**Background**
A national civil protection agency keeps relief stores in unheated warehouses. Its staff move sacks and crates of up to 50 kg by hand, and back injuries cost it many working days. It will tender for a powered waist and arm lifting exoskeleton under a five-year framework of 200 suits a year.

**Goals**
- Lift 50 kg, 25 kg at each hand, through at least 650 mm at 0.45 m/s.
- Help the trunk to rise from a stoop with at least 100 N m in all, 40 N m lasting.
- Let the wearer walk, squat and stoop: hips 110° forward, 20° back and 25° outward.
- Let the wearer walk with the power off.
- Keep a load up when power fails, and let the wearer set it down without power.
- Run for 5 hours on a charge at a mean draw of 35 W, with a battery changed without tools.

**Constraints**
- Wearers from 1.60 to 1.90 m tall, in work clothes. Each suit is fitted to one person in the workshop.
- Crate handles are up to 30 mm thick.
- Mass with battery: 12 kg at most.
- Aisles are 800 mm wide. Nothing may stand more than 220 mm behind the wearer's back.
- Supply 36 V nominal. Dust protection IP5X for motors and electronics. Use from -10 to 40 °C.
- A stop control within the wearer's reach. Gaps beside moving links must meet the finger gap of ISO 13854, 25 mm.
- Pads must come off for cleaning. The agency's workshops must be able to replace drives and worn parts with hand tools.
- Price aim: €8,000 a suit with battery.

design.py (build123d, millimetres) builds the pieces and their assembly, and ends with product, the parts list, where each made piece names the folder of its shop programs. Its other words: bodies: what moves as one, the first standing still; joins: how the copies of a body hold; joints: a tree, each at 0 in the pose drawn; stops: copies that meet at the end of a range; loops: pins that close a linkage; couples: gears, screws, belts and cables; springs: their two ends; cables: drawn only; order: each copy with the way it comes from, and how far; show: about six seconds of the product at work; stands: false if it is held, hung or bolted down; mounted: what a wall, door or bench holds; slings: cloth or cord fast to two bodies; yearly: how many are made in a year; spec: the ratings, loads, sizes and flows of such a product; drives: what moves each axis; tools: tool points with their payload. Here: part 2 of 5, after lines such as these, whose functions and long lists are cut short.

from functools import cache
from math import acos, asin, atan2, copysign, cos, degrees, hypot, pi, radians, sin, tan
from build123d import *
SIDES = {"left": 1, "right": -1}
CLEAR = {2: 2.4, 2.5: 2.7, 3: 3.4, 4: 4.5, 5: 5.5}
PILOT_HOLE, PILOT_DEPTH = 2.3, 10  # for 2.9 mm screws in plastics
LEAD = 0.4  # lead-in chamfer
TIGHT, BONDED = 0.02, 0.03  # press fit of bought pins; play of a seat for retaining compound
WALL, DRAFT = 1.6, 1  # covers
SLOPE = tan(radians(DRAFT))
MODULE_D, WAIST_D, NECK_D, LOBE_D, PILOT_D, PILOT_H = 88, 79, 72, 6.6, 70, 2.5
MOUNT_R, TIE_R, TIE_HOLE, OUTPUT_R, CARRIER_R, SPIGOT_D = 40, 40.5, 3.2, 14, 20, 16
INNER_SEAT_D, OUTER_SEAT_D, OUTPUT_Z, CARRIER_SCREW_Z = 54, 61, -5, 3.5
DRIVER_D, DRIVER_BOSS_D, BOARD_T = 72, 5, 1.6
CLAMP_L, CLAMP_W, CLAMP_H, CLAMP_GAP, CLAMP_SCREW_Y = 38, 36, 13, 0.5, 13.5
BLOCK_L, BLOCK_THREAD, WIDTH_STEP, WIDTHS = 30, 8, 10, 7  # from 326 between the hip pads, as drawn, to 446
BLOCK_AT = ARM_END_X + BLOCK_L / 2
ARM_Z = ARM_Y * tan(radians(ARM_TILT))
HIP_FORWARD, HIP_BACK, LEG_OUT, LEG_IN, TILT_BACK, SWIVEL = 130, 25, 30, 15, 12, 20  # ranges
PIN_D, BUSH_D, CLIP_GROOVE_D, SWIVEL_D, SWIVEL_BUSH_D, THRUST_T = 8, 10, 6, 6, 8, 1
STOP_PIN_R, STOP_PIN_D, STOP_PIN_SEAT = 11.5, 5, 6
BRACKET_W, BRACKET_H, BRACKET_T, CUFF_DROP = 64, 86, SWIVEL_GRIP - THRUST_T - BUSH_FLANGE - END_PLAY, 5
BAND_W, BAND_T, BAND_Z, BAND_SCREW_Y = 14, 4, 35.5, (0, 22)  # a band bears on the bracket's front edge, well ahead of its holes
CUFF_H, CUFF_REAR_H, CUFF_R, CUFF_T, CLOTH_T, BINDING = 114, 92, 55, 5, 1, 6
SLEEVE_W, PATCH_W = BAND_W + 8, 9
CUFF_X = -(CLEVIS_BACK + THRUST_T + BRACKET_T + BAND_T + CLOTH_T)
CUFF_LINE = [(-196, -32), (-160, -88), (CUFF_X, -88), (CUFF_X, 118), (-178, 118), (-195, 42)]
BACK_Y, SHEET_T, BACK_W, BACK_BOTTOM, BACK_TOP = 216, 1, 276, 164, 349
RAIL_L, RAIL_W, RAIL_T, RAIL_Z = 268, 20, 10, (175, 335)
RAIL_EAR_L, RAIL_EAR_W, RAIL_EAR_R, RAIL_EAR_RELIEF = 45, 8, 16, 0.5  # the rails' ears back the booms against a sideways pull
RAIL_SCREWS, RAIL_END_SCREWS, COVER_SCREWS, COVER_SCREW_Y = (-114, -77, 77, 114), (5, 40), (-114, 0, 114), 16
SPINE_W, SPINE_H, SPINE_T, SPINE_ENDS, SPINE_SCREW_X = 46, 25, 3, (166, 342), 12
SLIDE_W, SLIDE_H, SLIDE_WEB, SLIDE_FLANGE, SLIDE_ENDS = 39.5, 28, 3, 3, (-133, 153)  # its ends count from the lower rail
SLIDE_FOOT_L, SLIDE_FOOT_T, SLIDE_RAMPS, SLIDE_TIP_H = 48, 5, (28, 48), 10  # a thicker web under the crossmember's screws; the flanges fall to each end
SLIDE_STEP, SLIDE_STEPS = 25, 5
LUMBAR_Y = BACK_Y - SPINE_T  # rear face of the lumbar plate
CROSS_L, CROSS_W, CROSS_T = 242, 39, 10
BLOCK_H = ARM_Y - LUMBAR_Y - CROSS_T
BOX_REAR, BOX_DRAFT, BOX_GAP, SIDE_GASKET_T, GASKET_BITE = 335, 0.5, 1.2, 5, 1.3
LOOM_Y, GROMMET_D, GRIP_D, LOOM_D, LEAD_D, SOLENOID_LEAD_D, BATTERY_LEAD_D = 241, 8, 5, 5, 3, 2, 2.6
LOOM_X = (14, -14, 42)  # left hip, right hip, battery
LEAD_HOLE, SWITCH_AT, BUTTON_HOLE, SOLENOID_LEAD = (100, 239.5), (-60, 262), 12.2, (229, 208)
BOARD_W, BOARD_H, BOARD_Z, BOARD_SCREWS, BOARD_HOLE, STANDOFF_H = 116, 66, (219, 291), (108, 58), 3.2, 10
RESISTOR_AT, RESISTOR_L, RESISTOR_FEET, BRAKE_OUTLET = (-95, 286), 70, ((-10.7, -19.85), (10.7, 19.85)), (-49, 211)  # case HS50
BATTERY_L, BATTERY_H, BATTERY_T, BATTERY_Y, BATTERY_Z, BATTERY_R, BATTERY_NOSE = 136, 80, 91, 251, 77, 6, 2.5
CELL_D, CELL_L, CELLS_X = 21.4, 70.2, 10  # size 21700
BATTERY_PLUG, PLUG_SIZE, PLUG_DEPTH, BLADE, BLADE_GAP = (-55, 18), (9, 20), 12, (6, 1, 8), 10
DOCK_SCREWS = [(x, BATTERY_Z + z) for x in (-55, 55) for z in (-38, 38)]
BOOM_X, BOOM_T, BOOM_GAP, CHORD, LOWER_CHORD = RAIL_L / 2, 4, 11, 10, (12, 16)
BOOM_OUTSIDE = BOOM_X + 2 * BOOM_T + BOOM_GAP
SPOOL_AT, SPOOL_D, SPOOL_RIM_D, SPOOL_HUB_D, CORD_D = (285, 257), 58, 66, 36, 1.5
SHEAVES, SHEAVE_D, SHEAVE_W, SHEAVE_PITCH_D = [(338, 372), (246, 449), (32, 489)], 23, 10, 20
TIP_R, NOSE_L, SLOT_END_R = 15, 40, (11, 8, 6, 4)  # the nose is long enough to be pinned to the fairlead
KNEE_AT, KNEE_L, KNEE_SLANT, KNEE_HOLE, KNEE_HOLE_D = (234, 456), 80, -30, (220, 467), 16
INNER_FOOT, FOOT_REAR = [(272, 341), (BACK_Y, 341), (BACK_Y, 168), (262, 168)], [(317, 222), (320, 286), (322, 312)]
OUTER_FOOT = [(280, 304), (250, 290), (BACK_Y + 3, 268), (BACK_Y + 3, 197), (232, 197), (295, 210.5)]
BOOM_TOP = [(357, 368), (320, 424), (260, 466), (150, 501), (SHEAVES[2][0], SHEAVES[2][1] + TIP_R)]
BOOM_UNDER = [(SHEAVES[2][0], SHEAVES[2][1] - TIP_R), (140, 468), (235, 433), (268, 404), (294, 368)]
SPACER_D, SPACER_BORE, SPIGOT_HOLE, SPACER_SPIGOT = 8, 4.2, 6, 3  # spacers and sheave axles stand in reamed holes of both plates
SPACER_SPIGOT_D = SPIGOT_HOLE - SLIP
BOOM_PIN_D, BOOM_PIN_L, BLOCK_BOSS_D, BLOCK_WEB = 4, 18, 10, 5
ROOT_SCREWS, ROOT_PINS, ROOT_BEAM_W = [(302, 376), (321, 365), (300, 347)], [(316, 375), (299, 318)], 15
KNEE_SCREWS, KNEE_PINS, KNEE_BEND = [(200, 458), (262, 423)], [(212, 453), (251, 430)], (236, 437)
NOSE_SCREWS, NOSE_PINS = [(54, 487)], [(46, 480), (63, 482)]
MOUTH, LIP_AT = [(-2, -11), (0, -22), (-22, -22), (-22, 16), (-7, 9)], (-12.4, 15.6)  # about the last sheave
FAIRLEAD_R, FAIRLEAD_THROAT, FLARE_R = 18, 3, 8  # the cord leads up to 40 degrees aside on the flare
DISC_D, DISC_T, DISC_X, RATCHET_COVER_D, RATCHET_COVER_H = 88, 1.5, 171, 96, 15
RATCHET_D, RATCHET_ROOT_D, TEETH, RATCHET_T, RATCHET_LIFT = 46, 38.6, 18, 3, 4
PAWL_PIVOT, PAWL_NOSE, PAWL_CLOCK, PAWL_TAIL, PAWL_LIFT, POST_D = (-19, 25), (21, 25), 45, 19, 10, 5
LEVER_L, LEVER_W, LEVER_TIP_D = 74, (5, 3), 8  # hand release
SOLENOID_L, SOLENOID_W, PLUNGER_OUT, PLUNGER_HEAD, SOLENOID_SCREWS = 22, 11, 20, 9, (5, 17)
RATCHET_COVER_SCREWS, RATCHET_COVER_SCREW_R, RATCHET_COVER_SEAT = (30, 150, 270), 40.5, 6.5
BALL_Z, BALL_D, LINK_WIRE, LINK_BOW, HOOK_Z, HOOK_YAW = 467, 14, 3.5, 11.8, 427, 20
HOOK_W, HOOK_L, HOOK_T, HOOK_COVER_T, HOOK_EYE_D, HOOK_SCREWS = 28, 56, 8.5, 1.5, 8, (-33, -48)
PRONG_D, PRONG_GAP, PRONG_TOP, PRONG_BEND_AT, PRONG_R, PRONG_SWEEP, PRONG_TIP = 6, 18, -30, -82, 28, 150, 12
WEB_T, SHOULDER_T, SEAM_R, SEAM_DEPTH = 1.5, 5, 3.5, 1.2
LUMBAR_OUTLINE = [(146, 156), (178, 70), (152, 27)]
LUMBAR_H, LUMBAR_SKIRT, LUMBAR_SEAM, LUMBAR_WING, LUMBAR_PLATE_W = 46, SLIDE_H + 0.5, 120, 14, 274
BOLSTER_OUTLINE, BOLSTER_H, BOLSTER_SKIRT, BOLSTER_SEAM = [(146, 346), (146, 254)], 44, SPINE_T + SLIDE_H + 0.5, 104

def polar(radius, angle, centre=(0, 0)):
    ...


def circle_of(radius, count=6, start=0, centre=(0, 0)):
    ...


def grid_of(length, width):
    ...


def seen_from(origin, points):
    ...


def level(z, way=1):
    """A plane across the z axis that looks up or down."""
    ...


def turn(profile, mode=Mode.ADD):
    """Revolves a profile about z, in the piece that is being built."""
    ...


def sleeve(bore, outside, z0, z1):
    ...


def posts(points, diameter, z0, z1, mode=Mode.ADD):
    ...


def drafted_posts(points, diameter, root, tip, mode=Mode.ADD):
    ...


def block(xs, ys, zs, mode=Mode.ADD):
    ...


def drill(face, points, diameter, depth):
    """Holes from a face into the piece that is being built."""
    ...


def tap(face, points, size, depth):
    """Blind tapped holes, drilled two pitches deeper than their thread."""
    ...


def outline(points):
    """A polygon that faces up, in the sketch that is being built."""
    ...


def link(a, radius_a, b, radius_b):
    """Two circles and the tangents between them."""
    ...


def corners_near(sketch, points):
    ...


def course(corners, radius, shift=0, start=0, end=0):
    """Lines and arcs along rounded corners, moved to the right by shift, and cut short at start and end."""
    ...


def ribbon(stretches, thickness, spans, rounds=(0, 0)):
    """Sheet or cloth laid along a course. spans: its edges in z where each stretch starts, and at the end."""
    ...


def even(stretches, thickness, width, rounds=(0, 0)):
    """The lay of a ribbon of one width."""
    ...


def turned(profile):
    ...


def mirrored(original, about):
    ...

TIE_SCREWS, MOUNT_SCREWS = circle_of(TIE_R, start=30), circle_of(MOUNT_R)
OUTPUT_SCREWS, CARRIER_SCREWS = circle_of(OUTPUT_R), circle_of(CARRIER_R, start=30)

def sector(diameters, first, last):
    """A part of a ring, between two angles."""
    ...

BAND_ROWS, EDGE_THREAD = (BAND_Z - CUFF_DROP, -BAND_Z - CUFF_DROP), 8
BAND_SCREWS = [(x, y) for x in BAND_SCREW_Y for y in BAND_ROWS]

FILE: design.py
@cache
def make_cuff_bracket():
    """A lattice plate, turned over on the right; the clevis's stop pin runs in one of its curved slots."""
    with BuildPart() as piece:
        with BuildSketch():
            with Locations((0, -CUFF_DROP)):
                RectangleRounded(BRACKET_W, BRACKET_H, 7)
                with GridLocations(47, 26, 2, 2):
                    RectangleRounded(9, 22, 3.2, mode=Mode.SUBTRACT)
            for height, middle in ((12, 17), (22, -22)):
                with Locations((0, middle)):
                    RectangleRounded(28, height, 3.2, mode=Mode.SUBTRACT)
            with Locations([(EDGE_THREAD - BRACKET_W / 2, y) for y in BAND_ROWS]):
                RectangleRounded(17, 9, 3.2, align=(Align.MIN, Align.CENTER), mode=Mode.SUBTRACT)
            Circle(SWIVEL_BUSH_D / 2, mode=Mode.SUBTRACT)
            reach = SWIVEL - degrees(0.25 / STOP_PIN_R)
            for radius in (STOP_PIN_R, -STOP_PIN_R):
                track = Edge.make_three_point_arc(*(polar(radius, a) for a in (-reach, 0, reach)))
                SlotArc(track, STOP_PIN_D + 0.5, mode=Mode.SUBTRACT)
        extrude(amount=BRACKET_T)
        drill(level(BRACKET_T), BAND_SCREWS, CLEAR[4], BRACKET_T)
        drill(Plane.YZ.offset(EDGE_THREAD + 1 - BRACKET_W / 2), [(y, BRACKET_T / 2) for y in BAND_ROWS], 3, EDGE_THREAD + 1)
    return piece.part


def cuff_course(shift, start=0, end=0):
    return course(CUFF_LINE, CUFF_R, shift, start, end)


CUFF_SPANS = [(-CUFF_H / 2, CUFF_H / 2)] * 5 + [(-CUFF_REAR_H / 2, CUFF_REAR_H / 2)] * 5
CUFF_PAD = cuff_course(-CLOTH_T - CUFF_T / 2), CUFF_T, CUFF_SPANS, (22, 18)
CUFF_COVER = even(cuff_course(-CLOTH_T / 2, BINDING, 370), CLOTH_T, CUFF_H - 2 * BINDING, (16, 0))
CUFF_PATCH = even(cuff_course(CLOTH_T / 2, 78, 445), CLOTH_T, PATCH_W)
# The bands end on the thigh's front, 88 apart at the narrowest setting; only foam and webbing pass between the legs
CUFF_BAND = even(cuff_course(CLOTH_T + BAND_T / 2, 70, 277), BAND_T, BAND_W, (6, 3))
SLEEVE_COURSE = cuff_course(CLOTH_T + BAND_T / 2 + 1, 80, 375)
# The strap closes the loop round the thigh, from the rear to its buckle; behind the cover it lies on the pad
CUFF_STRAP_LINE = CUFF_LINE[:3] + [(x + inward * CLOTH_T, y - CLOTH_T) for (x, y), inward in zip(CUFF_LINE[3:], (-1.5, 0.8, 0.8))]
CUFF_STRAP = even(course(CUFF_STRAP_LINE[::-1], CUFF_R, -WEB_T / 2, BINDING, 116), WEB_T, 38)


@cache
def make_cuff_pad():
    return ribbon(*CUFF_PAD)


@cache
def make_cuff_cover():
    return ribbon(*CUFF_COVER)


@cache
def make_cuff_patch():
    return ribbon(*CUFF_PATCH)


@cache
def make_cuff_band():
    with BuildPart() as piece:
        add(ribbon(*CUFF_BAND))
        drill(Plane.YZ.offset(CUFF_X + CLOTH_T + BAND_T), [(y, 0) for y in BAND_SCREW_Y], 4, BAND_T)
    return piece.part


@cache
def make_band_sleeve():
    with BuildPart() as piece:
        first = SLEEVE_COURSE[0]
        with BuildSketch(Plane(first @ 0, x_dir=(0, 0, 1), z_dir=first % 0)):
            RectangleRounded(SLEEVE_W, BAND_T + 4 * CLOTH_T, 3)
            with Locations((0, -CLOTH_T)):
                Rectangle(BAND_W + 0.2, BAND_T + 0.1, mode=Mode.SUBTRACT)
        sweep(path=Wire(SLEEVE_COURSE))
    return piece.part


# ---------------------------------------------------------------- back frame
STANDOFFS = [(x, z + height) for height in BOARD_Z for x, z in grid_of(*BOARD_SCREWS)]
RESISTOR_SCREWS = [(RESISTOR_AT[0] - x, RESISTOR_AT[1] + z) for x, z in RESISTOR_FEET]
SPINE_SCREWS = [(x, z) for z in RAIL_Z for x in (-SPINE_SCREW_X, SPINE_SCREW_X)]
SPINE_HOLES, SPINE_HOLE_D = [(0, sum(RAIL_Z) / 2 + (k - 2.5) * SLIDE_STEP) for k in range(6)], 18
CROSS_SCREWS = [(x, ARM_Z + z) for x, z in grid_of(2 * SPINE_SCREW_X, 2 * CLAMP_SCREW_Y)]
WIDTH_HOLES = [(side * (BLOCK_AT + k * WIDTH_STEP), ARM_Z + z) for z in (-CLAMP_SCREW_Y, CLAMP_SCREW_Y) for side in (-1, 1) for k in range(-1, WIDTHS + 1)]
SLIDE_HOLES = [(x, z - RAIL_Z[0]) for x, z in CROSS_SCREWS] + [(x, k * SLIDE_STEP) for k in range(SLIDE_STEPS) for x, _ in SPINE_SCREWS[:2]]


@cache
def make_back_plate():
    with BuildPart() as piece:
        with BuildSketch():
            with Locations((0, (BACK_BOTTOM + BACK_TOP) / 2)):
                RectangleRounded(BACK_W, BACK_TOP - BACK_BOTTOM, 8)
        extrude(amount=SHEET_T)
        drill(level(SHEET_T), [(x, z) for x in RAIL_SCREWS for z in RAIL_Z], CLEAR[4], SHEET_T)
        drill(level(SHEET_T), SPINE_SCREWS, CLEAR[5], SHEET_T)
        drill(level(SHEET_T), STANDOFFS + RESISTOR_SCREWS, CLEAR[3], SHEET_T)
    return piece.part


RAIL_THREADS, RAIL_FLOOR = {4: 11.5, 5: 12}, 1.5


@cache
def make_back_rail():
    with BuildPart() as piece:
        with BuildSketch():
            Rectangle(RAIL_L, RAIL_EAR_L, align=(Align.CENTER, Align.MIN))
            with Locations((0, RAIL_W)):
                RectangleRounded(RAIL_L - 2 * RAIL_EAR_W, RAIL_EAR_L, RAIL_EAR_R, align=(Align.CENTER, Align.MIN), mode=Mode.SUBTRACT)
        extrude(amount=RAIL_T / 2, both=True)
        block((-RAIL_L, RAIL_L), (RAIL_W, RAIL_EAR_L), (RAIL_T / 2 - RAIL_EAR_RELIEF, RAIL_T), Mode.SUBTRACT)  # for the rear cover's draft
        with BuildSketch(level(RAIL_T / 2)):
            for middle, length in ((44, 54), (95.5, 25)):
                with Locations((-middle, RAIL_W / 2), (middle, RAIL_W / 2)):
                    RectangleRounded(length, RAIL_W - 5, 4.5)
        extrude(amount=RAIL_FLOOR - RAIL_T, mode=Mode.SUBTRACT)
        tap(Plane.XZ, [(x, 0) for x in RAIL_SCREWS], 4, RAIL_THREADS[4])
        tap(Plane.XZ, [(-SPINE_SCREW_X, 0), (SPINE_SCREW_X, 0)], 5, RAIL_THREADS[5])
        for side in SIDES.values():
            end = Plane((side * RAIL_L / 2, 0, 0), x_dir=(0, 1, 0), z_dir=(side, 0, 0))
            tap(end, [(RAIL_END_SCREWS[0], 0)], 4, RAIL_THREADS[4])
            drill(end, [(RAIL_END_SCREWS[1], 0)], 4, RAIL_EAR_W)
        drill(level(RAIL_T / 2), [(x, COVER_SCREW_Y) for x in COVER_SCREWS], 4, RAIL_T)
    return piece.part


@cache
def make_spine():
    with BuildPart() as piece:
        block((-SPINE_W / 2, SPINE_W / 2), SPINE_ENDS, (0, SPINE_H))
        block((SPINE_T - SPINE_W / 2, SPINE_W / 2 - SPINE_T), SPINE_ENDS, (SPINE_T, SPINE_H), Mode.SUBTRACT)
        drill(level(SPINE_T), SPINE_SCREWS, CLEAR[5], SPINE_T)
        drill(level(SPINE_T), SPINE_HOLES, SPINE_HOLE_D, SPINE_T)
    return piece.part


def slide_foot():
    half = SLIDE_W / 2 - SLIDE_FLANGE
    with BuildSketch() as foot:
        with Locations((0, SLIDE_ENDS[0])):
            Rectangle(SLIDE_W, SLIDE_FOOT_L + half, align=(Align.CENTER, Align.MIN))
        with Locations((0, SLIDE_ENDS[0] + SLIDE_FOOT_L + half)):
            Circle(half, mode=Mode.SUBTRACT)
    return foot.sketch


@cache
def make_height_slide():
    """A channel in the spine's channel; two screws into the lower rail set it, and the spine leans on its top."""
    with BuildPart() as piece:
        block((-SLIDE_W / 2, SLIDE_W / 2), SLIDE_ENDS, (0, SLIDE_H))
        block((SLIDE_FLANGE - SLIDE_W / 2, SLIDE_W / 2 - SLIDE_FLANGE), SLIDE_ENDS, (SLIDE_WEB, SLIDE_H), Mode.SUBTRACT)
        extrude(slide_foot(), SLIDE_FOOT_T, dir=(0, 0, 1))
        with BuildSketch(Plane.YZ):
            for end, ramp in zip(SLIDE_ENDS, SLIDE_RAMPS):
                outline([(end, SLIDE_TIP_H), (end, SLIDE_H), (end - copysign(ramp, end), SLIDE_H)])
        extrude(amount=SLIDE_W, both=True, mode=Mode.SUBTRACT)
        drill(level(SLIDE_FOOT_T), SLIDE_HOLES, CLEAR[5], SLIDE_FOOT_T)
    return piece.part


@cache
def make_crossmember():
    with BuildPart() as piece:
        block((-CROSS_L / 2, CROSS_L / 2), (ARM_Z - CROSS_W / 2, ARM_Z + CROSS_W / 2), (0, CROSS_T))
        fillet(piece.edges().filter_by(Axis.Z), 5)
        with BuildSketch():  # each end is forked where only an arm's block can stand
            with Locations((0, ARM_Z)), GridLocations(CROSS_L, 0, 2, 1):
                SlotOverall(44, 15)
        extrude(amount=CROSS_T, mode=Mode.SUBTRACT)
        drill(level(CROSS_T), WIDTH_HOLES, CLEAR[4], CROSS_T)
        drill(level(CROSS_T), CROSS_SCREWS, 5, CROSS_T)
    return piece.part


def pad_outline(half, radius, grow=0):
    with BuildSketch() as shape:
        outline(half + [(-x, z) for x, z in half[::-1]])
        fillet(shape.vertices(), radius)
        if grow:
            offset(amount=grow)
    return shape.sketch


@cache
def make_lumbar_plate():
    with BuildPart() as piece:
        with BuildSketch():
            add(pad_outline([(LUMBAR_PLATE_W / 2, z) for z in (152, 29)], 20))
            with Locations((-97, 114), (97, 114)):
                RectangleRounded(64, 60, 12, mode=Mode.SUBTRACT)
            with Locations((-75, ARM_Z), (75, ARM_Z)):
                SlotOverall(108, 17, mode=Mode.SUBTRACT)
            with Locations((0, 136)):
                SlotOverall(116, 16, mode=Mode.SUBTRACT)
        extrude(amount=SHEET_T)
        drill(level(SHEET_T), CROSS_SCREWS, CLEAR[5], SHEET_T)
        drill(level(SHEET_T), WIDTH_HOLES, CLEAR[4], SHEET_T)
        drill(level(SHEET_T), DOCK_SCREWS, CLEAR[3], SHEET_T)
    return piece.part


BOX_Z = (RAIL_Z[0] - RAIL_T / 2 - WALL, RAIL_Z[1] + RAIL_T / 2 + WALL)
BOX_SLOPE = tan(radians(BOX_DRAFT))


def box_wall(y, way, inset=0):
    """The height of the rear cover's roof (1) or floor (-1), which lie on the rails' rear edges."""
    return BOX_Z[way > 0] - way * (inset + (y - BACK_Y - RAIL_W) * BOX_SLOPE)


def back_box(inset=0):
    with BuildPart() as body:
        with BuildSketch(Plane((0, BACK_Y, sum(BOX_Z) / 2), x_dir=(1, 0, 0), z_dir=(0, 1, 0))):
            Rectangle(RAIL_L - 2 * BOX_GAP - 2 * inset, box_wall(BACK_Y, 1, inset) - box_wall(BACK_Y, -1, inset))
        extrude(amount=BOX_REAR - BACK_Y - inset, taper=BOX_DRAFT)
        fillet(body.edges().filter_by(Axis.X).group_by(Axis.Y)[-1], 60 - inset)
        fillet([e for e in body.edges() if abs(e.center().X) > RAIL_L / 4 and e.center().Y > BACK_Y + 1], 4 - inset)
    return body.part


@cache
def side_vee(grow=0):
    """An opening in the rear cover's side: it narrows from the rails' ears to the back of the winch."""
    ear, radius = BACK_Y + RAIL_EAR_L + 0.5, RATCHET_COVER_D / 2 - GASKET_BITE
    with BuildSketch() as vee:
        with BuildLine():
            flanks = []
            for way in (1, -1):
                mouth, corner = ((y, box_wall(y, way, WALL)) for y in (BACK_Y, ear))
                reach = Vector(corner) - Vector(SPOOL_AT)
                flanks.append([mouth, corner, polar(radius, degrees(atan2(reach.Y, reach.X) - way * acos(radius / reach.length)), SPOOL_AT)])
            Polyline(*flanks[0][::-1], *flanks[1])
            ThreePointArc(flanks[1][-1], polar(radius, 0, SPOOL_AT), flanks[0][-1])
        make_face()
        if grow:
            offset(amount=grow, kind=Kind.INTERSECTION)
    return vee.sketch


@cache
def side_openings():
    with BuildPart() as openings:
        with BuildSketch(Plane.YZ):
            add(side_vee())
        extrude(amount=RAIL_L, both=True)
    return openings.part


@cache
def rear_cover_moulding():
    with BuildPart() as piece:
        add(back_box())
        add(back_box(WALL), mode=Mode.SUBTRACT)
        add(side_openings(), mode=Mode.SUBTRACT)
        for z, slots, width in ((BOX_Z[0], [(x, LOOM_Y) for x in LOOM_X], GROMMET_D), (BOX_Z[1], [LEAD_HOLE], GRIP_D)):
            with BuildSketch(level(z)):  # the grommets slide out, so the cables stay when the cover comes off
                for x, y in slots:
                    add(link((x, BACK_Y), width / 2 + 0.5, (x, y), width / 2))
            extrude(amount=2 * WALL, both=True, mode=Mode.SUBTRACT)
        with BuildSketch(Plane.XZ.offset(-BOX_REAR)):
            with Locations((0, sum(BOX_Z) / 2)), GridLocations(0, 11, 1, 5):
                SlotOverall(200, 4)
        extrude(amount=-0.6)
    return piece.part


@cache
def make_rear_cover():
    with BuildPart() as piece:
        add(rear_cover_moulding())
        roof, floor = level(BOX_Z[1] + WALL), level(BOX_Z[0] + 2 * WALL)
        for wall in (roof, floor):
            drill(wall, [(x, BACK_Y + COVER_SCREW_Y) for x in COVER_SCREWS], CLEAR[4], 3 * WALL)
        drill(roof, [SWITCH_AT], BUTTON_HOLE, 3 * WALL)
    return piece.part


@cache
def make_standoff():
    with BuildPart() as piece:
        with BuildSketch():
            RegularPolygon(5.5 / 2, 6, major_radius=False)
            Circle(3 / 2, mode=Mode.SUBTRACT)
        extrude(amount=STANDOFF_H)
    return piece.part


@cache
def make_brake_resistor():
    with BuildPart() as piece:
        block((-7, 7), (-25, 25), (0, 15))
        for x, y in RESISTOR_FEET:
            block((0, 1.35 * x), (y - 5, y + 5), (0, 2))
        drill(level(2), RESISTOR_FEET, BOARD_HOLE, 2)
        with Locations((0, 0, 8)):
            Cylinder(1.5, RESISTOR_L, rotation=(90, 0, 0))
    return piece.part


def make_flat_board():
    with BuildPart() as piece:
        block((-BOARD_W / 2, BOARD_W / 2), (-BOARD_H / 2, BOARD_H / 2), (0, BOARD_T))
        drill(level(BOARD_T), grid_of(*BOARD_SCREWS), BOARD_HOLE, BOARD_T)
    return piece.part


def make_power_board():
    return make_flat_board()


def make_main_board():
    return make_flat_board()


# The battery and its dock: y up, z to the rear from the dock's floor
CASE_H, DOCK_FRONT, DOCK_H, DOCK_WALL, LIP_T, LIP_H = BATTERY_T - WALL, LUMBAR_Y - BATTERY_Y, 31, 2, 1.2, 1.8
RIDGE_H = 0.4  # energy director of the lid's weld, 90 degrees at its crest
LATCH_W, LATCH_T, LATCH_ROOT, LATCH_TIP, LATCH_GAP, BARB, BARB_Z, SHUT_OFF = 18, 2, 5, 45, (3.9, 5.7), 1.4, 26, 3.5
CATCH_Y, CATCH_Z, CHANNEL_W = BATTERY_H / 2 + LATCH_GAP[1] + LATCH_T + 0.2, BARB_Z + 0.3, 24
KEY_Y, KEY_H, KEY_W, VENT_AT, VENT_D = 20, 3.5, 1.2, (-55, -18), 5
DOCK_BOSSES = [(x, z - BATTERY_Z) for x, z in DOCK_SCREWS]
PLUG_EARS, SOCKET_EARS, EAR_D, EAR_T, EAR_Z = circle_of(8, 2, 0, BATTERY_PLUG), circle_of(14, 2, 90, BATTERY_PLUG), 6.5, 1.5, 10.5


def plug_window(z0, z1):
    with BuildSketch(level(z0)) as window:
        with Locations(BATTERY_PLUG):
            Rectangle(PLUG_SIZE[0] + 0.2, PLUG_SIZE[1] + 0.2)
    extrude(window.sketch, z1 - z0, mode=Mode.SUBTRACT)


def ear_bosses(ears, side):
    drafted_posts(ears, EAR_D, side * WALL, side * EAR_Z)
    drafted_posts(ears, PILOT_HOLE + 0.1, side * EAR_Z, side * WALL, Mode.SUBTRACT)


def above_and_below(points):
    """A section (y, z) over the battery, and its mirror image under it."""
    with BuildSketch(Plane.YZ) as sections:
        for side in (-1, 1):
            outline([(side * y, z) for y, z in points])
    return sections.sketch


def catch_windows():
    """The steel that rises outside the dock's roof and floor to form the catches."""
    wall, beyond = BATTERY_H / 2 + DOCK_WALL, CATCH_Y + 10
    with BuildPart() as windows:
        extrude(above_and_below([(wall, 0), (beyond + 3, 0), (beyond, CATCH_Z), (CATCH_Y - 1, CATCH_Z)]), CHANNEL_W, both=True)
        with BuildSketch(level(CATCH_Z, -1)):
            Rectangle(CHANNEL_W + 1.4, 2 * BATTERY_H)
        extrude(amount=CATCH_Z, taper=-DRAFT, mode=Mode.INTERSECT)
    return windows.part


@cache
def make_battery_dock():
    with BuildPart() as piece:
        with BuildSketch():  # a bridge over each latch arm
            RectangleRounded(CHANNEL_W + 6.5, 2 * (CATCH_Y + 3), 2)
        extrude(amount=DOCK_H, taper=DRAFT)
        for way, height, floor in ((1, DOCK_H, 0), (-1, -DOCK_FRONT, -WALL)):
            with BuildSketch(level(0, way)):
                RectangleRounded(BATTERY_L + 2 * DOCK_WALL, BATTERY_H + 2 * DOCK_WALL, BATTERY_R + DOCK_WALL)
            extrude(amount=height, taper=DRAFT)
            with BuildSketch(level(floor, way)):
                RectangleRounded(BATTERY_L - 0.7, BATTERY_H - 0.7, BATTERY_R - 0.4)
            extrude(amount=height, taper=-DRAFT, mode=Mode.SUBTRACT)
        with BuildSketch():
            Rectangle(CHANNEL_W, 2 * (CATCH_Y - SLOPE * CATCH_Z))
        extrude(amount=DOCK_H, taper=-DRAFT, mode=Mode.SUBTRACT)
        add(catch_windows(), mode=Mode.SUBTRACT)
        drafted_posts(DOCK_BOSSES, 8, -WALL, DOCK_FRONT)
        drafted_posts(DOCK_BOSSES, 3.6, 0, DOCK_FRONT + PILOT_DEPTH + WALL, Mode.SUBTRACT)
        drafted_posts(DOCK_BOSSES, PILOT_HOLE + 0.2, DOCK_FRONT, DOCK_FRONT + PILOT_DEPTH, Mode.SUBTRACT)
        with BuildSketch(Plane.YZ):  # room for the crossmember and the arms' blocks
            with Locations((ARM_Z - BATTERY_Z, DOCK_FRONT)):
                Trapezoid(CROSS_W + 1.6, CROSS_T + 2 * BLOCK_H + 0.5, 90 - 2 * DRAFT, align=(Align.CENTER, Align.MIN))
        extrude(amount=BATTERY_L, both=True, mode=Mode.SUBTRACT)
        with BuildSketch(Plane.YZ):  # the way of the battery's key
            add(link((KEY_Y, 2), KEY_W, (KEY_Y, DOCK_H), 4.5))
        extrude(amount=BATTERY_L, mode=Mode.SUBTRACT)
        with BuildSketch(Plane.XZ.offset(-BATTERY_H / 2)):
            for x in LOOM_X:
                add(link((-x, DOCK_FRONT), GROMMET_D / 2 + 0.5, (-x, LOOM_Y - BATTERY_Y), GROMMET_D / 2))
        extrude(amount=2 * DOCK_WALL, both=True, mode=Mode.SUBTRACT)
        ear_bosses(PLUG_EARS, -1)
        drafted_posts([(0, 0)], 10, 0, -0.6, Mode.SUBTRACT)  # room for the gate's vestige on the battery
        plug_window(-WALL, 0)
    return piece.part


def latch_wide(points):
    """Sections that stand out from the case's top and bottom, as wide as the latch arms."""
    with BuildPart() as pair:
        extrude(above_and_below([(BATTERY_H / 2 + out, z) for out, z in points]), LATCH_W, both=True)
        with BuildSketch(Plane.XZ):
            outline([(side * (LATCH_W / 2 + z * tan(radians(SHUT_OFF))), z) for side, z in ((-1, 0), (1, 0), (1, BATTERY_T), (-1, BATTERY_T))])
        extrude(amount=BATTERY_H, both=True, mode=Mode.INTERSECT)
    return pair.part


BARB_TIP = (LATCH_GAP[1] + LATCH_T + BARB, BARB_Z)
LATCH_CLEFT = [(0, CASE_H), (0.4, LATCH_ROOT + 1), (1.3, LATCH_ROOT), (LATCH_GAP[0] - 1, LATCH_ROOT), (LATCH_GAP[0], LATCH_ROOT + 1)]
LATCH_ARM = [
    (LATCH_GAP[1], BARB_Z), (LATCH_GAP[1] + 0.2, LATCH_TIP), (LATCH_GAP[1] + LATCH_T - 0.2, LATCH_TIP), (LATCH_GAP[1] + LATCH_T, BARB_Z),
    BARB_TIP, (BARB_TIP[0] - 0.1, BARB_Z - 1), (LATCH_GAP[1] + LATCH_T - 0.5, BARB_Z - 6), (LATCH_GAP[0] + LATCH_T, LATCH_ROOT),
    (LATCH_GAP[0], LATCH_ROOT - LATCH_T), (-WALL, LATCH_ROOT - LATCH_T), (-1, CASE_H)]


def latch_cores():
    """The steel that comes down behind each latch arm and onto its barb."""
    return latch_wide(LATCH_CLEFT + [(LATCH_GAP[1] + 1, BARB_Z), BARB_TIP, (BARB_TIP[0] + 2, CASE_H)])


def case_body(inset=0):
    with BuildPart() as body:
        with BuildSketch(level(CASE_H, -1)):
            RectangleRounded(BATTERY_L - 2 * inset, BATTERY_H - 2 * inset, BATTERY_R - inset)
        extrude(amount=CASE_H - inset, taper=BOX_DRAFT)
        chamfer(body.edges().group_by(Axis.Z)[0], BATTERY_NOSE - 0.6 * inset)
    return body.part


@cache
def make_battery_case():
    """One hand squeezes both latch arms and draws it out; the key on one end lets it in one way round only."""
    with BuildPart() as piece:
        add(case_body())
        add(latch_wide(LATCH_CLEFT + LATCH_ARM))
        with BuildSketch(level(LATCH_ROOT - LATCH_T)):
            with Locations((BATTERY_L / 2, KEY_Y)):
                Rectangle(2 * KEY_H, KEY_W)
        extrude(amount=CASE_H - LATCH_ROOT + LATCH_T, taper=-BOX_DRAFT)
        add(case_body(WALL), mode=Mode.SUBTRACT)
        ear_bosses(SOCKET_EARS, 1)
        plug_window(0, WALL)
    return piece.part


@cache
def make_battery_lid():
    """Its lip locates it for the ultrasonic weld; the ridge, drawn as moulded, melts into the middle of the case's rim."""
    with BuildPart() as piece:
        with BuildSketch(level(CASE_H)):
            RectangleRounded(BATTERY_L, BATTERY_H, BATTERY_R)
        extrude(amount=WALL)
        chamfer(piece.edges().group_by(Axis.Z)[-1], 0.8)
        with BuildSketch(level(CASE_H)):
            for inset, mode in ((WALL + 0.1, Mode.ADD), (WALL + 0.1 + LIP_T, Mode.SUBTRACT)):
                RectangleRounded(BATTERY_L - 2 * inset, BATTERY_H - 2 * inset, BATTERY_R - inset, mode=mode)
        extrude(amount=-LIP_H)
        rim = level(CASE_H) * rounded(BATTERY_L - WALL, BATTERY_H - WALL, BATTERY_R - WALL / 2).wire()
        with BuildSketch(Plane(rim @ 0, x_dir=(0, 0, -1), z_dir=rim % 0)):
            outline([(0, -RIDGE_H), (RIDGE_H, 0), (0, RIDGE_H)])
        sweep(path=rim)
        drill(level(BATTERY_T), [VENT_AT], VENT_D, WALL)
    return piece.part


@cache
def make_cell_pack():
    """Twenty cells between two holders, with the protection board at one end."""
    pitch = CELL_D + 0.1
    ends, top = (CELLS_X - 2.5 * pitch, CELLS_X + 2.5 * pitch), WALL + 4 * pitch
    with BuildPart() as piece:
        for side in (-1, 1):
            block(ends, (side * (CELL_L / 2 - 5), side * (CELL_L / 2 + 1.5)), (WALL, top))
        chamfer(piece.edges().group_by(Axis.Z)[0], 1.5)
        chamfer(piece.edges().filter_by(Axis.Z), 1)
        with BuildSketch(Plane.XZ):
            with Locations((CELLS_X, WALL + 2 * pitch)), GridLocations(pitch, pitch, 5, 4):
                Circle(CELL_D / 2)
        extrude(amount=CELL_L / 2, both=True)
        block((ends[0] - 16, ends[0] + 2), (-CELL_L / 2, -4), (WALL + 2, top - 4))
    return piece.part


def blade_connector(ears, side, blades):
    """Plug (-1) or socket (1): its nose fills the window, and its ears are screwed to two bosses."""
    with BuildPart() as piece:
        with BuildSketch():
            with Locations(BATTERY_PLUG):
                Rectangle(*PLUG_SIZE)
        extrude(amount=side * PLUG_DEPTH)
        with BuildSketch(level(side * EAR_Z)):
            SlotCenterPoint(BATTERY_PLUG, ears[0], EAR_D)
        extrude(amount=side * EAR_T)
        posts(ears, CLEAR[3], -PLUG_DEPTH, PLUG_DEPTH, Mode.SUBTRACT)
        with Locations(BATTERY_PLUG), GridLocations(0, BLADE_GAP, 1, 2):
            Box(BLADE[0] + (side > 0), BLADE[1], BLADE[2] + (side > 0), align=(Align.CENTER, Align.CENTER, Align.MIN), mode=blades)
    return piece.part


@cache
def make_dock_plug():
    return blade_connector(PLUG_EARS, -1, Mode.ADD)


@cache
def make_battery_socket():
    return blade_connector(SOCKET_EARS, 1, Mode.SUBTRACT)


# ---------------------------------------------------------------- boom and winch
def on_spool(x, y):
    return SPOOL_AT[0] + x, SPOOL_AT[1] + y


PIVOT_AT = polar(hypot(*PAWL_PIVOT), degrees(atan2(PAWL_PIVOT[1], PAWL_PIVOT[0])) + PAWL_CLOCK, SPOOL_AT)
PLUNGER_AT = (PIVOT_AT[0] - PAWL_TAIL, PIVOT_AT[1])
SOLENOID_HOLES = [(PLUNGER_AT[0], PLUNGER_AT[1] - PLUNGER_OUT - d) for d in SOLENOID_SCREWS]
RATCHET_COVER_HOLES = [polar(RATCHET_COVER_SCREW_R, a) for a in RATCHET_COVER_SCREWS]
WINCH_SCREWS = circle_of(MOUNT_R, 2, 0, SPOOL_AT)  # these two hold the module while the boom is open
WINCH_SPACERS = circle_of(MOUNT_R, 2, 60, SPOOL_AT) + circle_of(MOUNT_R, 2, 120, SPOOL_AT)
LOWER_FOOT_SCREWS, UPPER_FOOT_SCREWS = ([(BACK_Y + y, z) for y in RAIL_END_SCREWS] for z in RAIL_Z)
BOOM_BOLTS, BOOM_PINS = ROOT_SCREWS + KNEE_SCREWS + NOSE_SCREWS, ROOT_PINS + KNEE_PINS + NOSE_PINS
CORD_WHEELS = [(SPOOL_AT, (SPOOL_D + CORD_D) / 2)] + [(at, SHEAVE_PITCH_D / 2) for at in SHEAVES]


def cord_leaves(k):
    """The angle on wheel k, and on the next one, at which the cord runs between them."""
    (a, radius_a), (b, radius_b) = CORD_WHEELS[k:k + 2]
    return degrees(atan2(b[1] - a[1], b[0] - a[0]) - acos((radius_a - radius_b) / hypot(b[0] - a[0], b[1] - a[1])))


def boom_blank(foot):
    """A slotted arch on a foot that surrounds the spool; foot is its front and lower edge, from the top down."""
    with BuildLine() as underside:
        ThreePointArc(BOOM_UNDER[:3])
        ThreePointArc(BOOM_UNDER[2:])
    with BuildSketch() as arch:
        with BuildLine():
            add(underside.line)
            ThreePointArc(BOOM_TOP[:3])
            ThreePointArc(BOOM_TOP[2:])
            ThreePointArc(BOOM_TOP[-1], polar(TIP_R, 180, SHEAVES[2]), BOOM_UNDER[0])
            Line(BOOM_UNDER[-1], BOOM_TOP[0])
        make_face()
    with BuildSketch() as slots:
        add(arch.sketch)
        offset(amount=-CHORD)
        for edge, width in zip(underside.edges().sort_by(Axis.X), LOWER_CHORD):
            SlotArc(edge, 2 * width, mode=Mode.SUBTRACT)
        with Locations(KNEE_AT):
            Rectangle(KNEE_L, 80, rotation=KNEE_SLANT, mode=Mode.SUBTRACT)
        with Locations(SHEAVES[2]):
            Rectangle(2 * NOSE_L, 40, mode=Mode.SUBTRACT)
        with Locations(SHEAVES[0]):
            Rectangle(120, 26, mode=Mode.SUBTRACT)
        ends = [SHEAVES[0], *(polar(way * KNEE_L / 2, KNEE_SLANT, KNEE_AT) for way in (1, -1)), SHEAVES[2]]
        for end, radius in zip(ends, SLOT_END_R):  # the chords flare where they are bent most
            fillet([v for v in slots.vertices() if is_corner(slots.sketch, v) and v.distance_to(end) < NOSE_L + 5], radius)
        outline([(312, 356), (340, 356), (312, 312)])
        fillet([v for v in slots.vertices() if is_corner(slots.sketch, v)], 2.5)
        with Locations(KNEE_HOLE):
            Circle(KNEE_HOLE_D / 2)
    with BuildSketch() as blank:
        outline([BOOM_TOP[0], BOOM_UNDER[-1], *foot, *FOOT_REAR])
        add(arch.sketch)
        with Locations(SPOOL_AT):
            Circle(RATCHET_COVER_D / 2)
        fillet(corners_near(blank, [BOOM_TOP[0], BOOM_UNDER[-1], FOOT_REAR[-1]]), 12)
        add(slots.sketch, mode=Mode.SUBTRACT)
    return blank.sketch


def is_corner(sketch, vertex):
    ways = [e % s for e in sketch.edges() for s in (0, 1) if (e @ s - Vector(vertex)).length < 0.001]
    return abs(ways[0].dot(ways[1])) < 0.95


@cache
def inner_boom_blank():
    with BuildSketch() as window:  # a key reaches the solenoid's screws through it
        outline([(BACK_Y + 4.5, 320), (BACK_Y + 4.5, 184), (258, 184), (282, 212), SPOOL_AT, (243, 320)])
        with Locations(SPOOL_AT):
            Circle(MODULE_D / 2 + 3, mode=Mode.SUBTRACT)
        fillet(window.vertices(), 5)
    with BuildSketch() as blank:
        add(boom_blank(INNER_FOOT))
        add(window.sketch, mode=Mode.SUBTRACT)
        with Locations(SPOOL_AT):
            Circle(PILOT_D / 2 + 0.1, mode=Mode.SUBTRACT)
        with Locations(WINCH_SCREWS + LOWER_FOOT_SCREWS + UPPER_FOOT_SCREWS + BOOM_BOLTS):
            Circle(CLEAR[4] / 2, mode=Mode.SUBTRACT)
    return blank.sketch


@cache
def make_inner_boom_plate():
    with BuildPart() as piece:
        extrude(inner_boom_blank(), BOOM_T)
        drill(level(BOOM_T), SHEAVES + WINCH_SPACERS, SPIGOT_HOLE, BOOM_T)
        drill(level(BOOM_T), BOOM_PINS, BOOM_PIN_D, BOOM_T)
    return piece.part

def boom_block(screws, pins, webs):
    """A boss round each screw and pin, joined by webs; drawn about its first screw."""
    with BuildSketch() as shape:
        add(webs)
        with Locations(screws + pins):
            Circle(BLOCK_BOSS_D / 2)
        offset(amount=4.5)
        offset(amount=-4.5)
    with BuildPart() as piece:
        extrude(Pos(screws[0]).inverse() * shape.sketch, BOOM_GAP, dir=(0, 0, 1))
        drill(level(BOOM_GAP), seen_from(screws[0], screws), CLEAR[4], BOOM_GAP)
        drill(level(BOOM_GAP), seen_from(screws[0], pins), BOOM_PIN_D, BOOM_GAP)
    return piece.part


def webs_along(points):
    return [link(a, BLOCK_WEB / 2, b, BLOCK_WEB / 2) for a, b in zip(points, points[1:])]


@cache
def make_root_block():
    """Its beam brings the boom's twist to both screws in the upper rail."""
    front, ear = UPPER_FOOT_SCREWS
    half, boss = ROOT_BEAM_W / 2, BLOCK_BOSS_D / 2
    waist, elbow = ((y, INNER_FOOT[0][1] - half) for y in (ear[0], OUTER_FOOT[0][0]))
    chord, heel, neck = ROOT_SCREWS
    beam = [link(front, BLOCK_WEB / 2, waist, half), link(waist, half, elbow, boss), link(elbow, boss, neck, boss), link(neck, boss, heel, boss)]
    return boom_block(UPPER_FOOT_SCREWS + ROOT_SCREWS, ROOT_PINS, beam + webs_along([heel, ROOT_PINS[0], chord, neck, ROOT_PINS[1]]))


@cache
def make_knee_block():
    return boom_block(KNEE_SCREWS, KNEE_PINS, webs_along([KNEE_SCREWS[0], KNEE_PINS[0], KNEE_BEND, KNEE_PINS[1], KNEE_SCREWS[1]]))


@cache
def make_side_gasket():
    """Foam on the inner boom plate that fills the rear cover's side opening, whose edge meets it square on, in the last 2 mm of its way."""
    with BuildPart() as piece:
        with BuildSketch():
            add(side_vee(GASKET_BITE))
            with Locations((BACK_Y, sum(RAIL_Z) / 2)):
                Rectangle(BOX_REAR, RAIL_Z[1] - RAIL_Z[0] + RAIL_T - 2 * RAIL_EAR_RELIEF, align=(Align.MIN, Align.CENTER), mode=Mode.INTERSECT)
            with Locations(SPOOL_AT):
                Circle(MODULE_D / 2, mode=Mode.SUBTRACT)
            with Locations([(BACK_Y, z) for z in RAIL_Z]):
                Rectangle(2 * RAIL_EAR_L, RAIL_T, mode=Mode.SUBTRACT)
        extrude(amount=SIDE_GASKET_T, dir=(0, 0, 1))
        drill(level(SIDE_GASKET_T), [SOLENOID_LEAD], SOLENOID_LEAD_D, SIDE_GASKET_T)
    return piece.part


@cache
def outer_boom_blank():
    with BuildSketch() as openings:  # under the ratchet cover; the cord's knot is reached through the larger one
        outline([(224, 243), (241, 243), (241, 205), (259, 209), (258, 224), (247, 244), (245, 274), (224, 264)])
        with Locations(SPOOL_AT):
            Circle(SPOOL_RIM_D / 2 - 1)
        with Locations(PIVOT_AT):
            Circle(7, mode=Mode.SUBTRACT)
        fillet([v for v in openings.vertices() if is_corner(openings.sketch, v)], 4)
    with BuildSketch() as blank:
        add(boom_blank(OUTER_FOOT))
        add(openings.sketch, mode=Mode.SUBTRACT)
        with Locations([SOLENOID_LEAD, *BOOM_BOLTS]):
            Circle(CLEAR[4] / 2, mode=Mode.SUBTRACT)
    return blank.sketch


@cache
def make_outer_boom_plate():
    with BuildPart() as piece:
        extrude(outer_boom_blank(), BOOM_T)
        drill(level(BOOM_T), SHEAVES + WINCH_SPACERS, SPIGOT_HOLE, BOOM_T)
        drill(level(BOOM_T), BOOM_PINS, BOOM_PIN_D, BOOM_T)
        drill(level(BOOM_T), [PIVOT_AT, *(on_spool(*p) for p in RATCHET_COVER_HOLES)], 3, BOOM_T)
        drill(level(BOOM_T), SOLENOID_HOLES, CLEAR[2], BOOM_T)
    return piece.part


# Spool and disc: z runs outward from the boom's inner face
RATCHET_Z = BOOM_OUTSIDE - BOOM_X + RATCHET_LIFT
DISC_Z, DISC_POCKET = DISC_X - BOOM_X, 7.5
SPOOL_START, SPOOL_FACE, SPOOL_END = BOOM_T - 0.5, -OUTPUT_Z, BOOM_T + BOOM_GAP - 0.5  # four working turns and two dead ones
SPOOL = [
    (12, SPOOL_FACE), (INNER_SEAT_D + 0.06, SPOOL_FACE), (INNER_SEAT_D + 0.06, SPOOL_START, 0.3), (SPOOL_RIM_D, SPOOL_START),
    (SPOOL_RIM_D, SPOOL_START + 1), (SPOOL_D, SPOOL_START + 1), (SPOOL_D, SPOOL_END - 1), (SPOOL_RIM_D, SPOOL_END - 1),
    (SPOOL_RIM_D, SPOOL_END), (SPOOL_HUB_D, SPOOL_END), (SPOOL_HUB_D, RATCHET_Z), (SPIGOT_D - 0.06, RATCHET_Z),
    (SPIGOT_D - 0.06, RATCHET_Z + RATCHET_T + 2, LEAD), (12, RATCHET_Z + RATCHET_T + 2)]
SPOOL_DISC = [
    (0, DISC_Z - DISC_T), (SPIGOT_D, DISC_Z - DISC_T), (SPIGOT_D, RATCHET_Z + RATCHET_T, LEAD), (SPOOL_HUB_D, RATCHET_Z + RATCHET_T),
    (SPOOL_HUB_D, DISC_Z - DISC_T), (DISC_D, DISC_Z - DISC_T), (DISC_D, DISC_Z, 0.8), (0, DISC_Z)]
SPOOL_SCREWS, SPOOL_POCKET = OUTPUT_SCREWS[::2], (SPOOL_HUB_D + 1, SPOOL_D - 4, SPOOL_FACE + 2)
SPOOL_HOLES, SPOOL_HOLE_D, ANCHOR_D, ANCHOR_Z = circle_of(12.5, 3, 60), 7.5, 2, SPOOL_END - 2.5
SHEAVE_ROOT_D, SHEAVE_GROOVE, SHEAVE_MOUTH, SHEAVE_SEAT_D, SHEAVE_LIP_D, SHEAVE_SEAT = SHEAVE_PITCH_D - CORD_D, 2, 8, 14.9, 14.6, (-2.5, 2.6)
SHEAVE = [
    (13, -SHEAVE_W / 2), (SHEAVE_D, -SHEAVE_W / 2), (SHEAVE_D, -SHEAVE_MOUTH / 2), (SHEAVE_ROOT_D, -SHEAVE_GROOVE / 2),
    (SHEAVE_ROOT_D, SHEAVE_GROOVE / 2), (SHEAVE_D, SHEAVE_MOUTH / 2), (SHEAVE_D, SHEAVE_W / 2), (SHEAVE_LIP_D, SHEAVE_W / 2, 0.8),
    (SHEAVE_LIP_D, SHEAVE_SEAT[1]), (SHEAVE_SEAT_D, SHEAVE_SEAT[1]), (SHEAVE_SEAT_D, SHEAVE_SEAT[0]), (SHEAVE_LIP_D, SHEAVE_SEAT[0]),
    (13, SHEAVE_SEAT[0])]  # a ball bearing 696 is pressed in past the lip
SHEAVE_SPACER = sleeve(6.1, SPACER_D, 2.5, BOOM_GAP / 2)
BOOM_SPACER, SHEAVE_AXLE = ([
    (SPACER_BORE, -SPACER_SPIGOT), (SPACER_SPIGOT_D, -SPACER_SPIGOT, LEAD), (SPACER_SPIGOT_D, 0), (SPACER_D, 0), (SPACER_D, collar),
    (SPACER_SPIGOT_D, collar), (SPACER_SPIGOT_D, BOOM_GAP + SPACER_SPIGOT, LEAD), (SPACER_BORE, BOOM_GAP + SPACER_SPIGOT)]
    for collar in (BOOM_GAP, BOOM_GAP / 2 - 2.5))
POST_H = RATCHET_LIFT + RATCHET_T + 0.3
PAWL_POST = [(3.2, 0), (9, 0), (9, RATCHET_LIFT - 0.1), (POST_D - 0.1, RATCHET_LIFT - 0.1), (POST_D - 0.1, POST_H), (3.2, POST_H)]


@cache
def make_spool():
    with BuildPart() as piece:
        turn(SPOOL)
        turn(sleeve(*SPOOL_POCKET, SPOOL_END), Mode.SUBTRACT)
        drill(level(RATCHET_Z), SPOOL_SCREWS, CLEAR[5], RATCHET_Z)
        drill(level(RATCHET_Z), SPOOL_HOLES, SPOOL_HOLE_D, RATCHET_Z)
        drill(Plane.YZ.offset(SPOOL_D / 2), [(0, ANCHOR_Z)], ANCHOR_D, 3)  # the cord is knotted behind it, in the pocket
    return piece.part


@cache
def make_spool_disc():
    with BuildPart() as piece:
        turn(SPOOL_DISC)
        drill(level(DISC_Z), SPOOL_SCREWS, CLEAR[5], DISC_Z)
        drill(level(RATCHET_Z + RATCHET_T, -1), SPOOL_HOLES, SPOOL_HOLE_D, DISC_POCKET)
    return piece.part


@cache
def make_sheave():
    return turned(SHEAVE)


@cache
def make_sheave_spacer():
    return turned(SHEAVE_SPACER)


@cache
def make_boom_spacer():
    return turned(BOOM_SPACER)


@cache
def make_sheave_axle():
    return turned(SHEAVE_AXLE)


FAIRLEAD_SCREWS, FAIRLEAD_PINS = seen_from(SHEAVES[2], NOSE_SCREWS), seen_from(SHEAVES[2], NOSE_PINS)
FAIRLEAD_BORE = SHEAVE_D + 1.2


@cache
def fairlead_outline():
    (screw,), (front_pin, rear_pin) = FAIRLEAD_SCREWS, FAIRLEAD_PINS
    with BuildSketch() as shape:
        add(link((0, 0), FAIRLEAD_R, rear_pin, BLOCK_BOSS_D / 2))
        with Locations((-5, screw[1] + BLOCK_BOSS_D / 2)):  # the cord comes in over it
            Rectangle(2 * NOSE_L, NOSE_L, align=Align.MIN, mode=Mode.SUBTRACT)
        split(bisect_by=Plane.XZ.offset(-TIP_R))
        Circle(FAIRLEAD_BORE / 2, mode=Mode.SUBTRACT)
    return shape.sketch


@cache
def make_fairlead():
    """Drawn about the last sheave. The cord leaves by a polished bell mouth, from straight down to 110 degrees ahead; the stop ball meets its rim."""
    with BuildPart() as mouth:
        with BuildSketch(Plane.XZ):
            with Locations((FAIRLEAD_BORE / 2 - 1, BOOM_GAP / 2)):
                Rectangle(FAIRLEAD_R - FAIRLEAD_BORE / 2 + 1.5, BOOM_GAP, align=(Align.MIN, Align.CENTER))
            with Locations((FAIRLEAD_BORE / 2, BOOM_GAP / 2)), GridLocations(0, FAIRLEAD_THROAT + 2 * FLARE_R, 1, 2):
                Circle(FLARE_R, mode=Mode.SUBTRACT)
        revolve(axis=Axis.Z)
        with BuildSketch():
            outline(MOUTH)
            with Locations(LIP_AT):  # the round upper lip, over which the cord bends in a deep stoop
                Circle(FLARE_R, mode=Mode.SUBTRACT)
        extrude(amount=BOOM_GAP, mode=Mode.INTERSECT)
    with BuildPart() as piece:
        extrude(fairlead_outline(), BOOM_GAP, dir=(0, 0, 1))
        drill(level(BOOM_GAP), FAIRLEAD_SCREWS, CLEAR[4], BOOM_GAP)
        drill(level(BOOM_GAP), FAIRLEAD_PINS, BOOM_PIN_D, BOOM_GAP)
        add(mouth.part, mode=Mode.SUBTRACT)
    return piece.part


@cache
def make_pawl_post():
    return turned(PAWL_POST)


@cache
def make_cord_guard():
    """Keeps slack turns on the spool; it sits on the spacers round it."""
    with BuildPart() as piece:
        with BuildSketch():
            Circle(SPOOL_RIM_D / 2 + 3)
            with Locations(MOUNT_SCREWS):
                Circle(SPACER_D / 2 + 1.7)
            with Locations(MOUNT_SCREWS):
                Circle(SPACER_D / 2 + 0.2, mode=Mode.SUBTRACT)
            Circle(SPOOL_RIM_D / 2 + 0.6, mode=Mode.SUBTRACT)
            with Locations(Rot(Z=cord_leaves(0)) * Pos(CORD_WHEELS[0][1] - 0.5, 20)):
                Rectangle(4, 40, mode=Mode.SUBTRACT)
        extrude(amount=BOOM_GAP / 2 - 0.15, both=True)
    return piece.part


def tooth_angle(k):
    """Where the steep face of tooth k stands, with the pawl's nose at 90 degrees."""
    return 88.5 + 360 * k / TEETH


@cache
def make_ratchet():
    with BuildPart() as piece:
        with BuildSketch() as wheel:
            outline([polar(d / 2, tooth_angle(k) + PAWL_CLOCK) for k in range(TEETH) for d in (RATCHET_D, RATCHET_ROOT_D)])
            fillet([v for v in wheel.vertices() if hypot(v.X, v.Y) < RATCHET_D / 2 - 1], 1.1)
            Circle(SPIGOT_D / 2 + 0.1, mode=Mode.SUBTRACT)
        extrude(amount=RATCHET_T / 2, both=True)
        drill(level(RATCHET_T), OUTPUT_SCREWS, CLEAR[5], 2 * RATCHET_T)
    return piece.part


@cache
def make_pawl():
    """Drawn about the ratchet's centre; its belly lies on the next tooth, and the solenoid's pin runs in its tail.
    Its lever hangs out under the cover: a finger that pushes it back with 26 N frees the rated load, without power."""
    tail, tip = polar(PAWL_TAIL, 180 - PAWL_CLOCK, PAWL_PIVOT), polar(LEVER_L, -90 - PAWL_CLOCK, PAWL_PIVOT)
    belly = polar(RATCHET_D / 2 + 0.02, tooth_angle(1))
    with BuildPart() as piece:
        with BuildSketch() as lever:
            add(link(PAWL_PIVOT, 5, tail, 3.2))
            outline([*((0, y) for y in PAWL_NOSE), polar(5, 80, PAWL_PIVOT), PAWL_PIVOT, polar(5, -80, PAWL_PIVOT), belly])
            add(link(PAWL_PIVOT, LEVER_W[0] / 2, tip, LEVER_W[1] / 2))
            with Locations(tip):
                Circle(LEVER_TIP_D / 2)
            fillet(corners_near(lever, [polar(5, a, PAWL_PIVOT) for a in (55, -120 - PAWL_CLOCK)]), 3)
            with Locations(PAWL_PIVOT):
                Circle(POST_D / 2, mode=Mode.SUBTRACT)
            with Locations(tail):
                SlotCenterToCenter(1, 2.2, rotation=-PAWL_CLOCK, mode=Mode.SUBTRACT)
        extrude(amount=RATCHET_T / 2, both=True)
    return piece.part


@cache
def make_solenoid():
    """z runs from the plunger's pin into the coil."""
    half = SOLENOID_W / 2
    with BuildPart() as piece:
        block((-half, half), (-half, half), (PLUNGER_OUT, PLUNGER_OUT + SOLENOID_L))
        posts([(0, 0)], 4.1, PLUNGER_OUT, PLUNGER_OUT + 14 + PLUNGER_STROKE, Mode.SUBTRACT)
        for side in (-1, 1):
            face = Plane((side * half, 0, PLUNGER_OUT), x_dir=(0, 0, 1), z_dir=(side, 0, 0))
            drill(face, [(d, 0) for d in SOLENOID_SCREWS], 2, 3.2)
    return piece.part


PLUNGER_STROKE = PAWL_TAIL * tan(radians(PAWL_LIFT))


@cache
def make_plunger():
    with BuildPart() as piece:
        posts([(0, 0)], 7, -3, PLUNGER_HEAD)
        posts([(0, 0)], 4, PLUNGER_HEAD, PLUNGER_OUT + 14)
        block((-RATCHET_T / 2 - 0.3, RATCHET_T / 2 + 0.3), (-4, 4), (-3, 5.5), Mode.SUBTRACT)
        drill(Plane.YZ.offset(4), [(0, 0)], 2 - TIGHT, 8)
    return piece.part


SPRING_WIRE, SPRING_D, SPRING_COILS, SPRING_FREE = 0.3, 5, 9, 14


@cache
def make_pawl_spring():  # the coil's envelope
    return turned(sleeve(SPRING_D - 2 * SPRING_WIRE, SPRING_D, 0, PLUNGER_OUT - PLUNGER_HEAD))


def ratchet_cover_outline(inset):
    front = PLUNGER_AT[0] - SPOOL_AT[0] - 4
    with BuildSketch() as shape:
        for height in (4, -48):
            add(link((0, 0), RATCHET_COVER_D / 2 - inset, (front, height), 11 - inset))
        with Locations((front, -22)):
            Rectangle(22 - 2 * inset, 52)
    return shape.sketch


@cache
def make_left_ratchet_cover():
    with BuildPart() as piece:
        extrude(ratchet_cover_outline(0), RATCHET_COVER_H, dir=(0, 0, 1))
        chamfer(piece.edges().group_by(Axis.Z)[-1], 1)
        extrude(ratchet_cover_outline(WALL), RATCHET_COVER_H - WALL, dir=(0, 0, 1), mode=Mode.SUBTRACT)
        posts(RATCHET_COVER_HOLES, 12, 0, RATCHET_COVER_H - 1)
        with BuildSketch():  # the way of the pawl's lever
            with Locations(Vector(PIVOT_AT) - Vector(SPOOL_AT)):
                add(sector((LEVER_L, 2 * LEVER_L), -92.5, PAWL_LIFT - 87.5))
        extrude(amount=RATCHET_LIFT + RATCHET_T + 0.6, mode=Mode.SUBTRACT)
        top = level(RATCHET_COVER_H)
        drill(top, [(0, 0)], SPOOL_HUB_D + 1.5, WALL)
        drill(top, RATCHET_COVER_HOLES, CLEAR[3], RATCHET_COVER_H)
        drill(top, RATCHET_COVER_HOLES, 6.5, RATCHET_COVER_H - RATCHET_COVER_SEAT)
    return piece.part


@cache
def make_right_ratchet_cover():
    return mirrored(make_left_ratchet_cover(), Plane.XY)


# ---------------------------------------------------------------- hook: y up from its eye, z toward the tips
PRONG_Z, HOOK_NECK, HOOK_EYE_T, HOOK_HOLE_D, HOOK_HOLE_AT = HOOK_T - PRONG_D / 2, -15, 5, 5, -11.5


def hook_outline():
    with BuildSketch() as shape:
        add(link((0, 0), 8, (0, PRONG_TOP), HOOK_W / 2))
        add(hook_cover_outline())
    return shape.sketch


def prong_groove():
    run = HOOK_L + PRONG_TOP + 2
    with BuildSketch(level(HOOK_T)) as groove:
        with Locations((0, PRONG_TOP - run / 2)):
            SlotCenterToCenter(run, PRONG_GAP + PRONG_D + 0.3, rotation=90)
            SlotCenterToCenter(run, PRONG_GAP - PRONG_D - 0.3, rotation=90, mode=Mode.SUBTRACT)
    return groove.sketch


@cache
def make_hook_body():
    with BuildPart() as piece:
        extrude(hook_outline(), HOOK_T, dir=(0, 0, 1))
        block((-HOOK_W, HOOK_W), (HOOK_NECK, HOOK_W), (HOOK_EYE_T, HOOK_T), Mode.SUBTRACT)
        extrude(prong_groove(), -PRONG_D, mode=Mode.SUBTRACT)
        drill(level(HOOK_T), [(0, 0)], HOOK_EYE_D, HOOK_T)
        drill(level(HOOK_T), [(0, HOOK_HOLE_AT)], HOOK_HOLE_D, HOOK_T)
        drill(level(HOOK_T), [(0, y) for y in HOOK_SCREWS], 4, HOOK_T)
    return piece.part


def hook_cover_outline():
    with BuildSketch() as shape:
        with Locations((0, PRONG_TOP)):
            Circle(HOOK_W / 2)
            Rectangle(HOOK_W, HOOK_L + PRONG_TOP, align=(Align.CENTER, Align.MAX))
    return shape.sketch


@cache
def make_hook_cover():
    with BuildPart() as piece:
        extrude(hook_cover_outline(), HOOK_COVER_T)
        drill(level(HOOK_COVER_T), [(0, y) for y in HOOK_SCREWS], CLEAR[4], HOOK_COVER_T)
    return piece.part


@cache
def make_hook_prongs():
    """One tempered rod: a hairpin whose two legs curl forward."""
    with BuildPart() as piece:
        with BuildLine() as rod:
            for x in (-PRONG_GAP / 2, PRONG_GAP / 2):
                curl = [(x, PRONG_BEND_AT - PRONG_R * sin(radians(a)), PRONG_Z + PRONG_R * (1 - cos(radians(a))))
                        for a in (0, PRONG_SWEEP / 2, PRONG_SWEEP)]
                Line((x, PRONG_TOP, PRONG_Z), curl[0])
                arc = ThreePointArc(curl)
                tip = Line(arc @ 1, arc @ 1 + (arc % 1) * PRONG_TIP)
            ThreePointArc([(*polar(PRONG_GAP / 2, a, (0, PRONG_TOP)), PRONG_Z) for a in (0, 90, 180)])
        with BuildSketch(Plane(tip @ 1, z_dir=tip % 1)):
            Circle(PRONG_D / 2)
        sweep(path=rod.wire())
    return piece.part


def snap_link(gate):
    """The gate, or all the rest, of a pear-shaped link whose lower bow lies in the hook's eye."""
    top = BALL_Z - BALL_D / 2 - HOOK_Z - LINK_WIRE / 2
    sides = link((0, LINK_BOW), 10, (0, top - 5), 5).edges().sort_by(Axis.X)
    bow = Wire(sides[-1:] if gate else sides[:-1])
    with BuildPart() as piece:
        with BuildSketch(Plane(bow @ 0, z_dir=bow % 0)):
            Circle(LINK_WIRE / 2)
        sweep(path=bow)
    return piece.part


@cache
def make_carabiner():
    return snap_link(gate=False)


@cache
def make_carabiner_gate():
    return snap_link(gate=True)


@cache
def make_stop_ball():
    with BuildPart() as piece:
        Sphere(BALL_D / 2)
        Cylinder(CORD_D / 2, 2 * BALL_D, mode=Mode.SUBTRACT)
    return piece.part


# ---------------------------------------------------------------- pads
def cushion(shape, height, radius, taper=2):
    with BuildPart() as body:
        extrude(shape, height, taper=taper)
        fillet(body.edges().group_by(Axis.Z)[-1], radius)
    return body.part


def seamed_cushion(half, corner, height, radius, seam, grow):
    """A cushion that a stitched seam draws in on each side."""
    def skin(size):
        return cushion(pad_outline(half, corner, size), height + size, radius + size)

    across = section(skin(SEAM_R - SEAM_DEPTH), Plane.YZ.offset(seam), mode=Mode.PRIVATE)
    path = Wire(across.edges().sort_by(Axis.Z)[1:])
    with BuildPart() as groove:
        with BuildSketch(Plane(path @ 0, x_dir=(1, 0, 0), z_dir=path % 0)):
            Circle(SEAM_R - grow)
        sweep(path=path)
        extrude(groove.faces().filter_by(GeomType.PLANE), 1)
        mirror(about=Plane.YZ)
    with BuildPart() as body:
        add(skin(grow))
        add(groove.part, mode=Mode.SUBTRACT)
    return body.part


@cache
def lumbar_body(grow=0):
    return seamed_cushion(LUMBAR_OUTLINE, 28, LUMBAR_H, 25, LUMBAR_SEAM, grow)


@cache
def bolster_body(grow=0):
    return seamed_cushion(BOLSTER_OUTLINE, 20, BOLSTER_H, 17, BOLSTER_SEAM, grow)


def hollow_back(shape, depth):
    extrude(shape, depth, taper=2, mode=Mode.SUBTRACT)
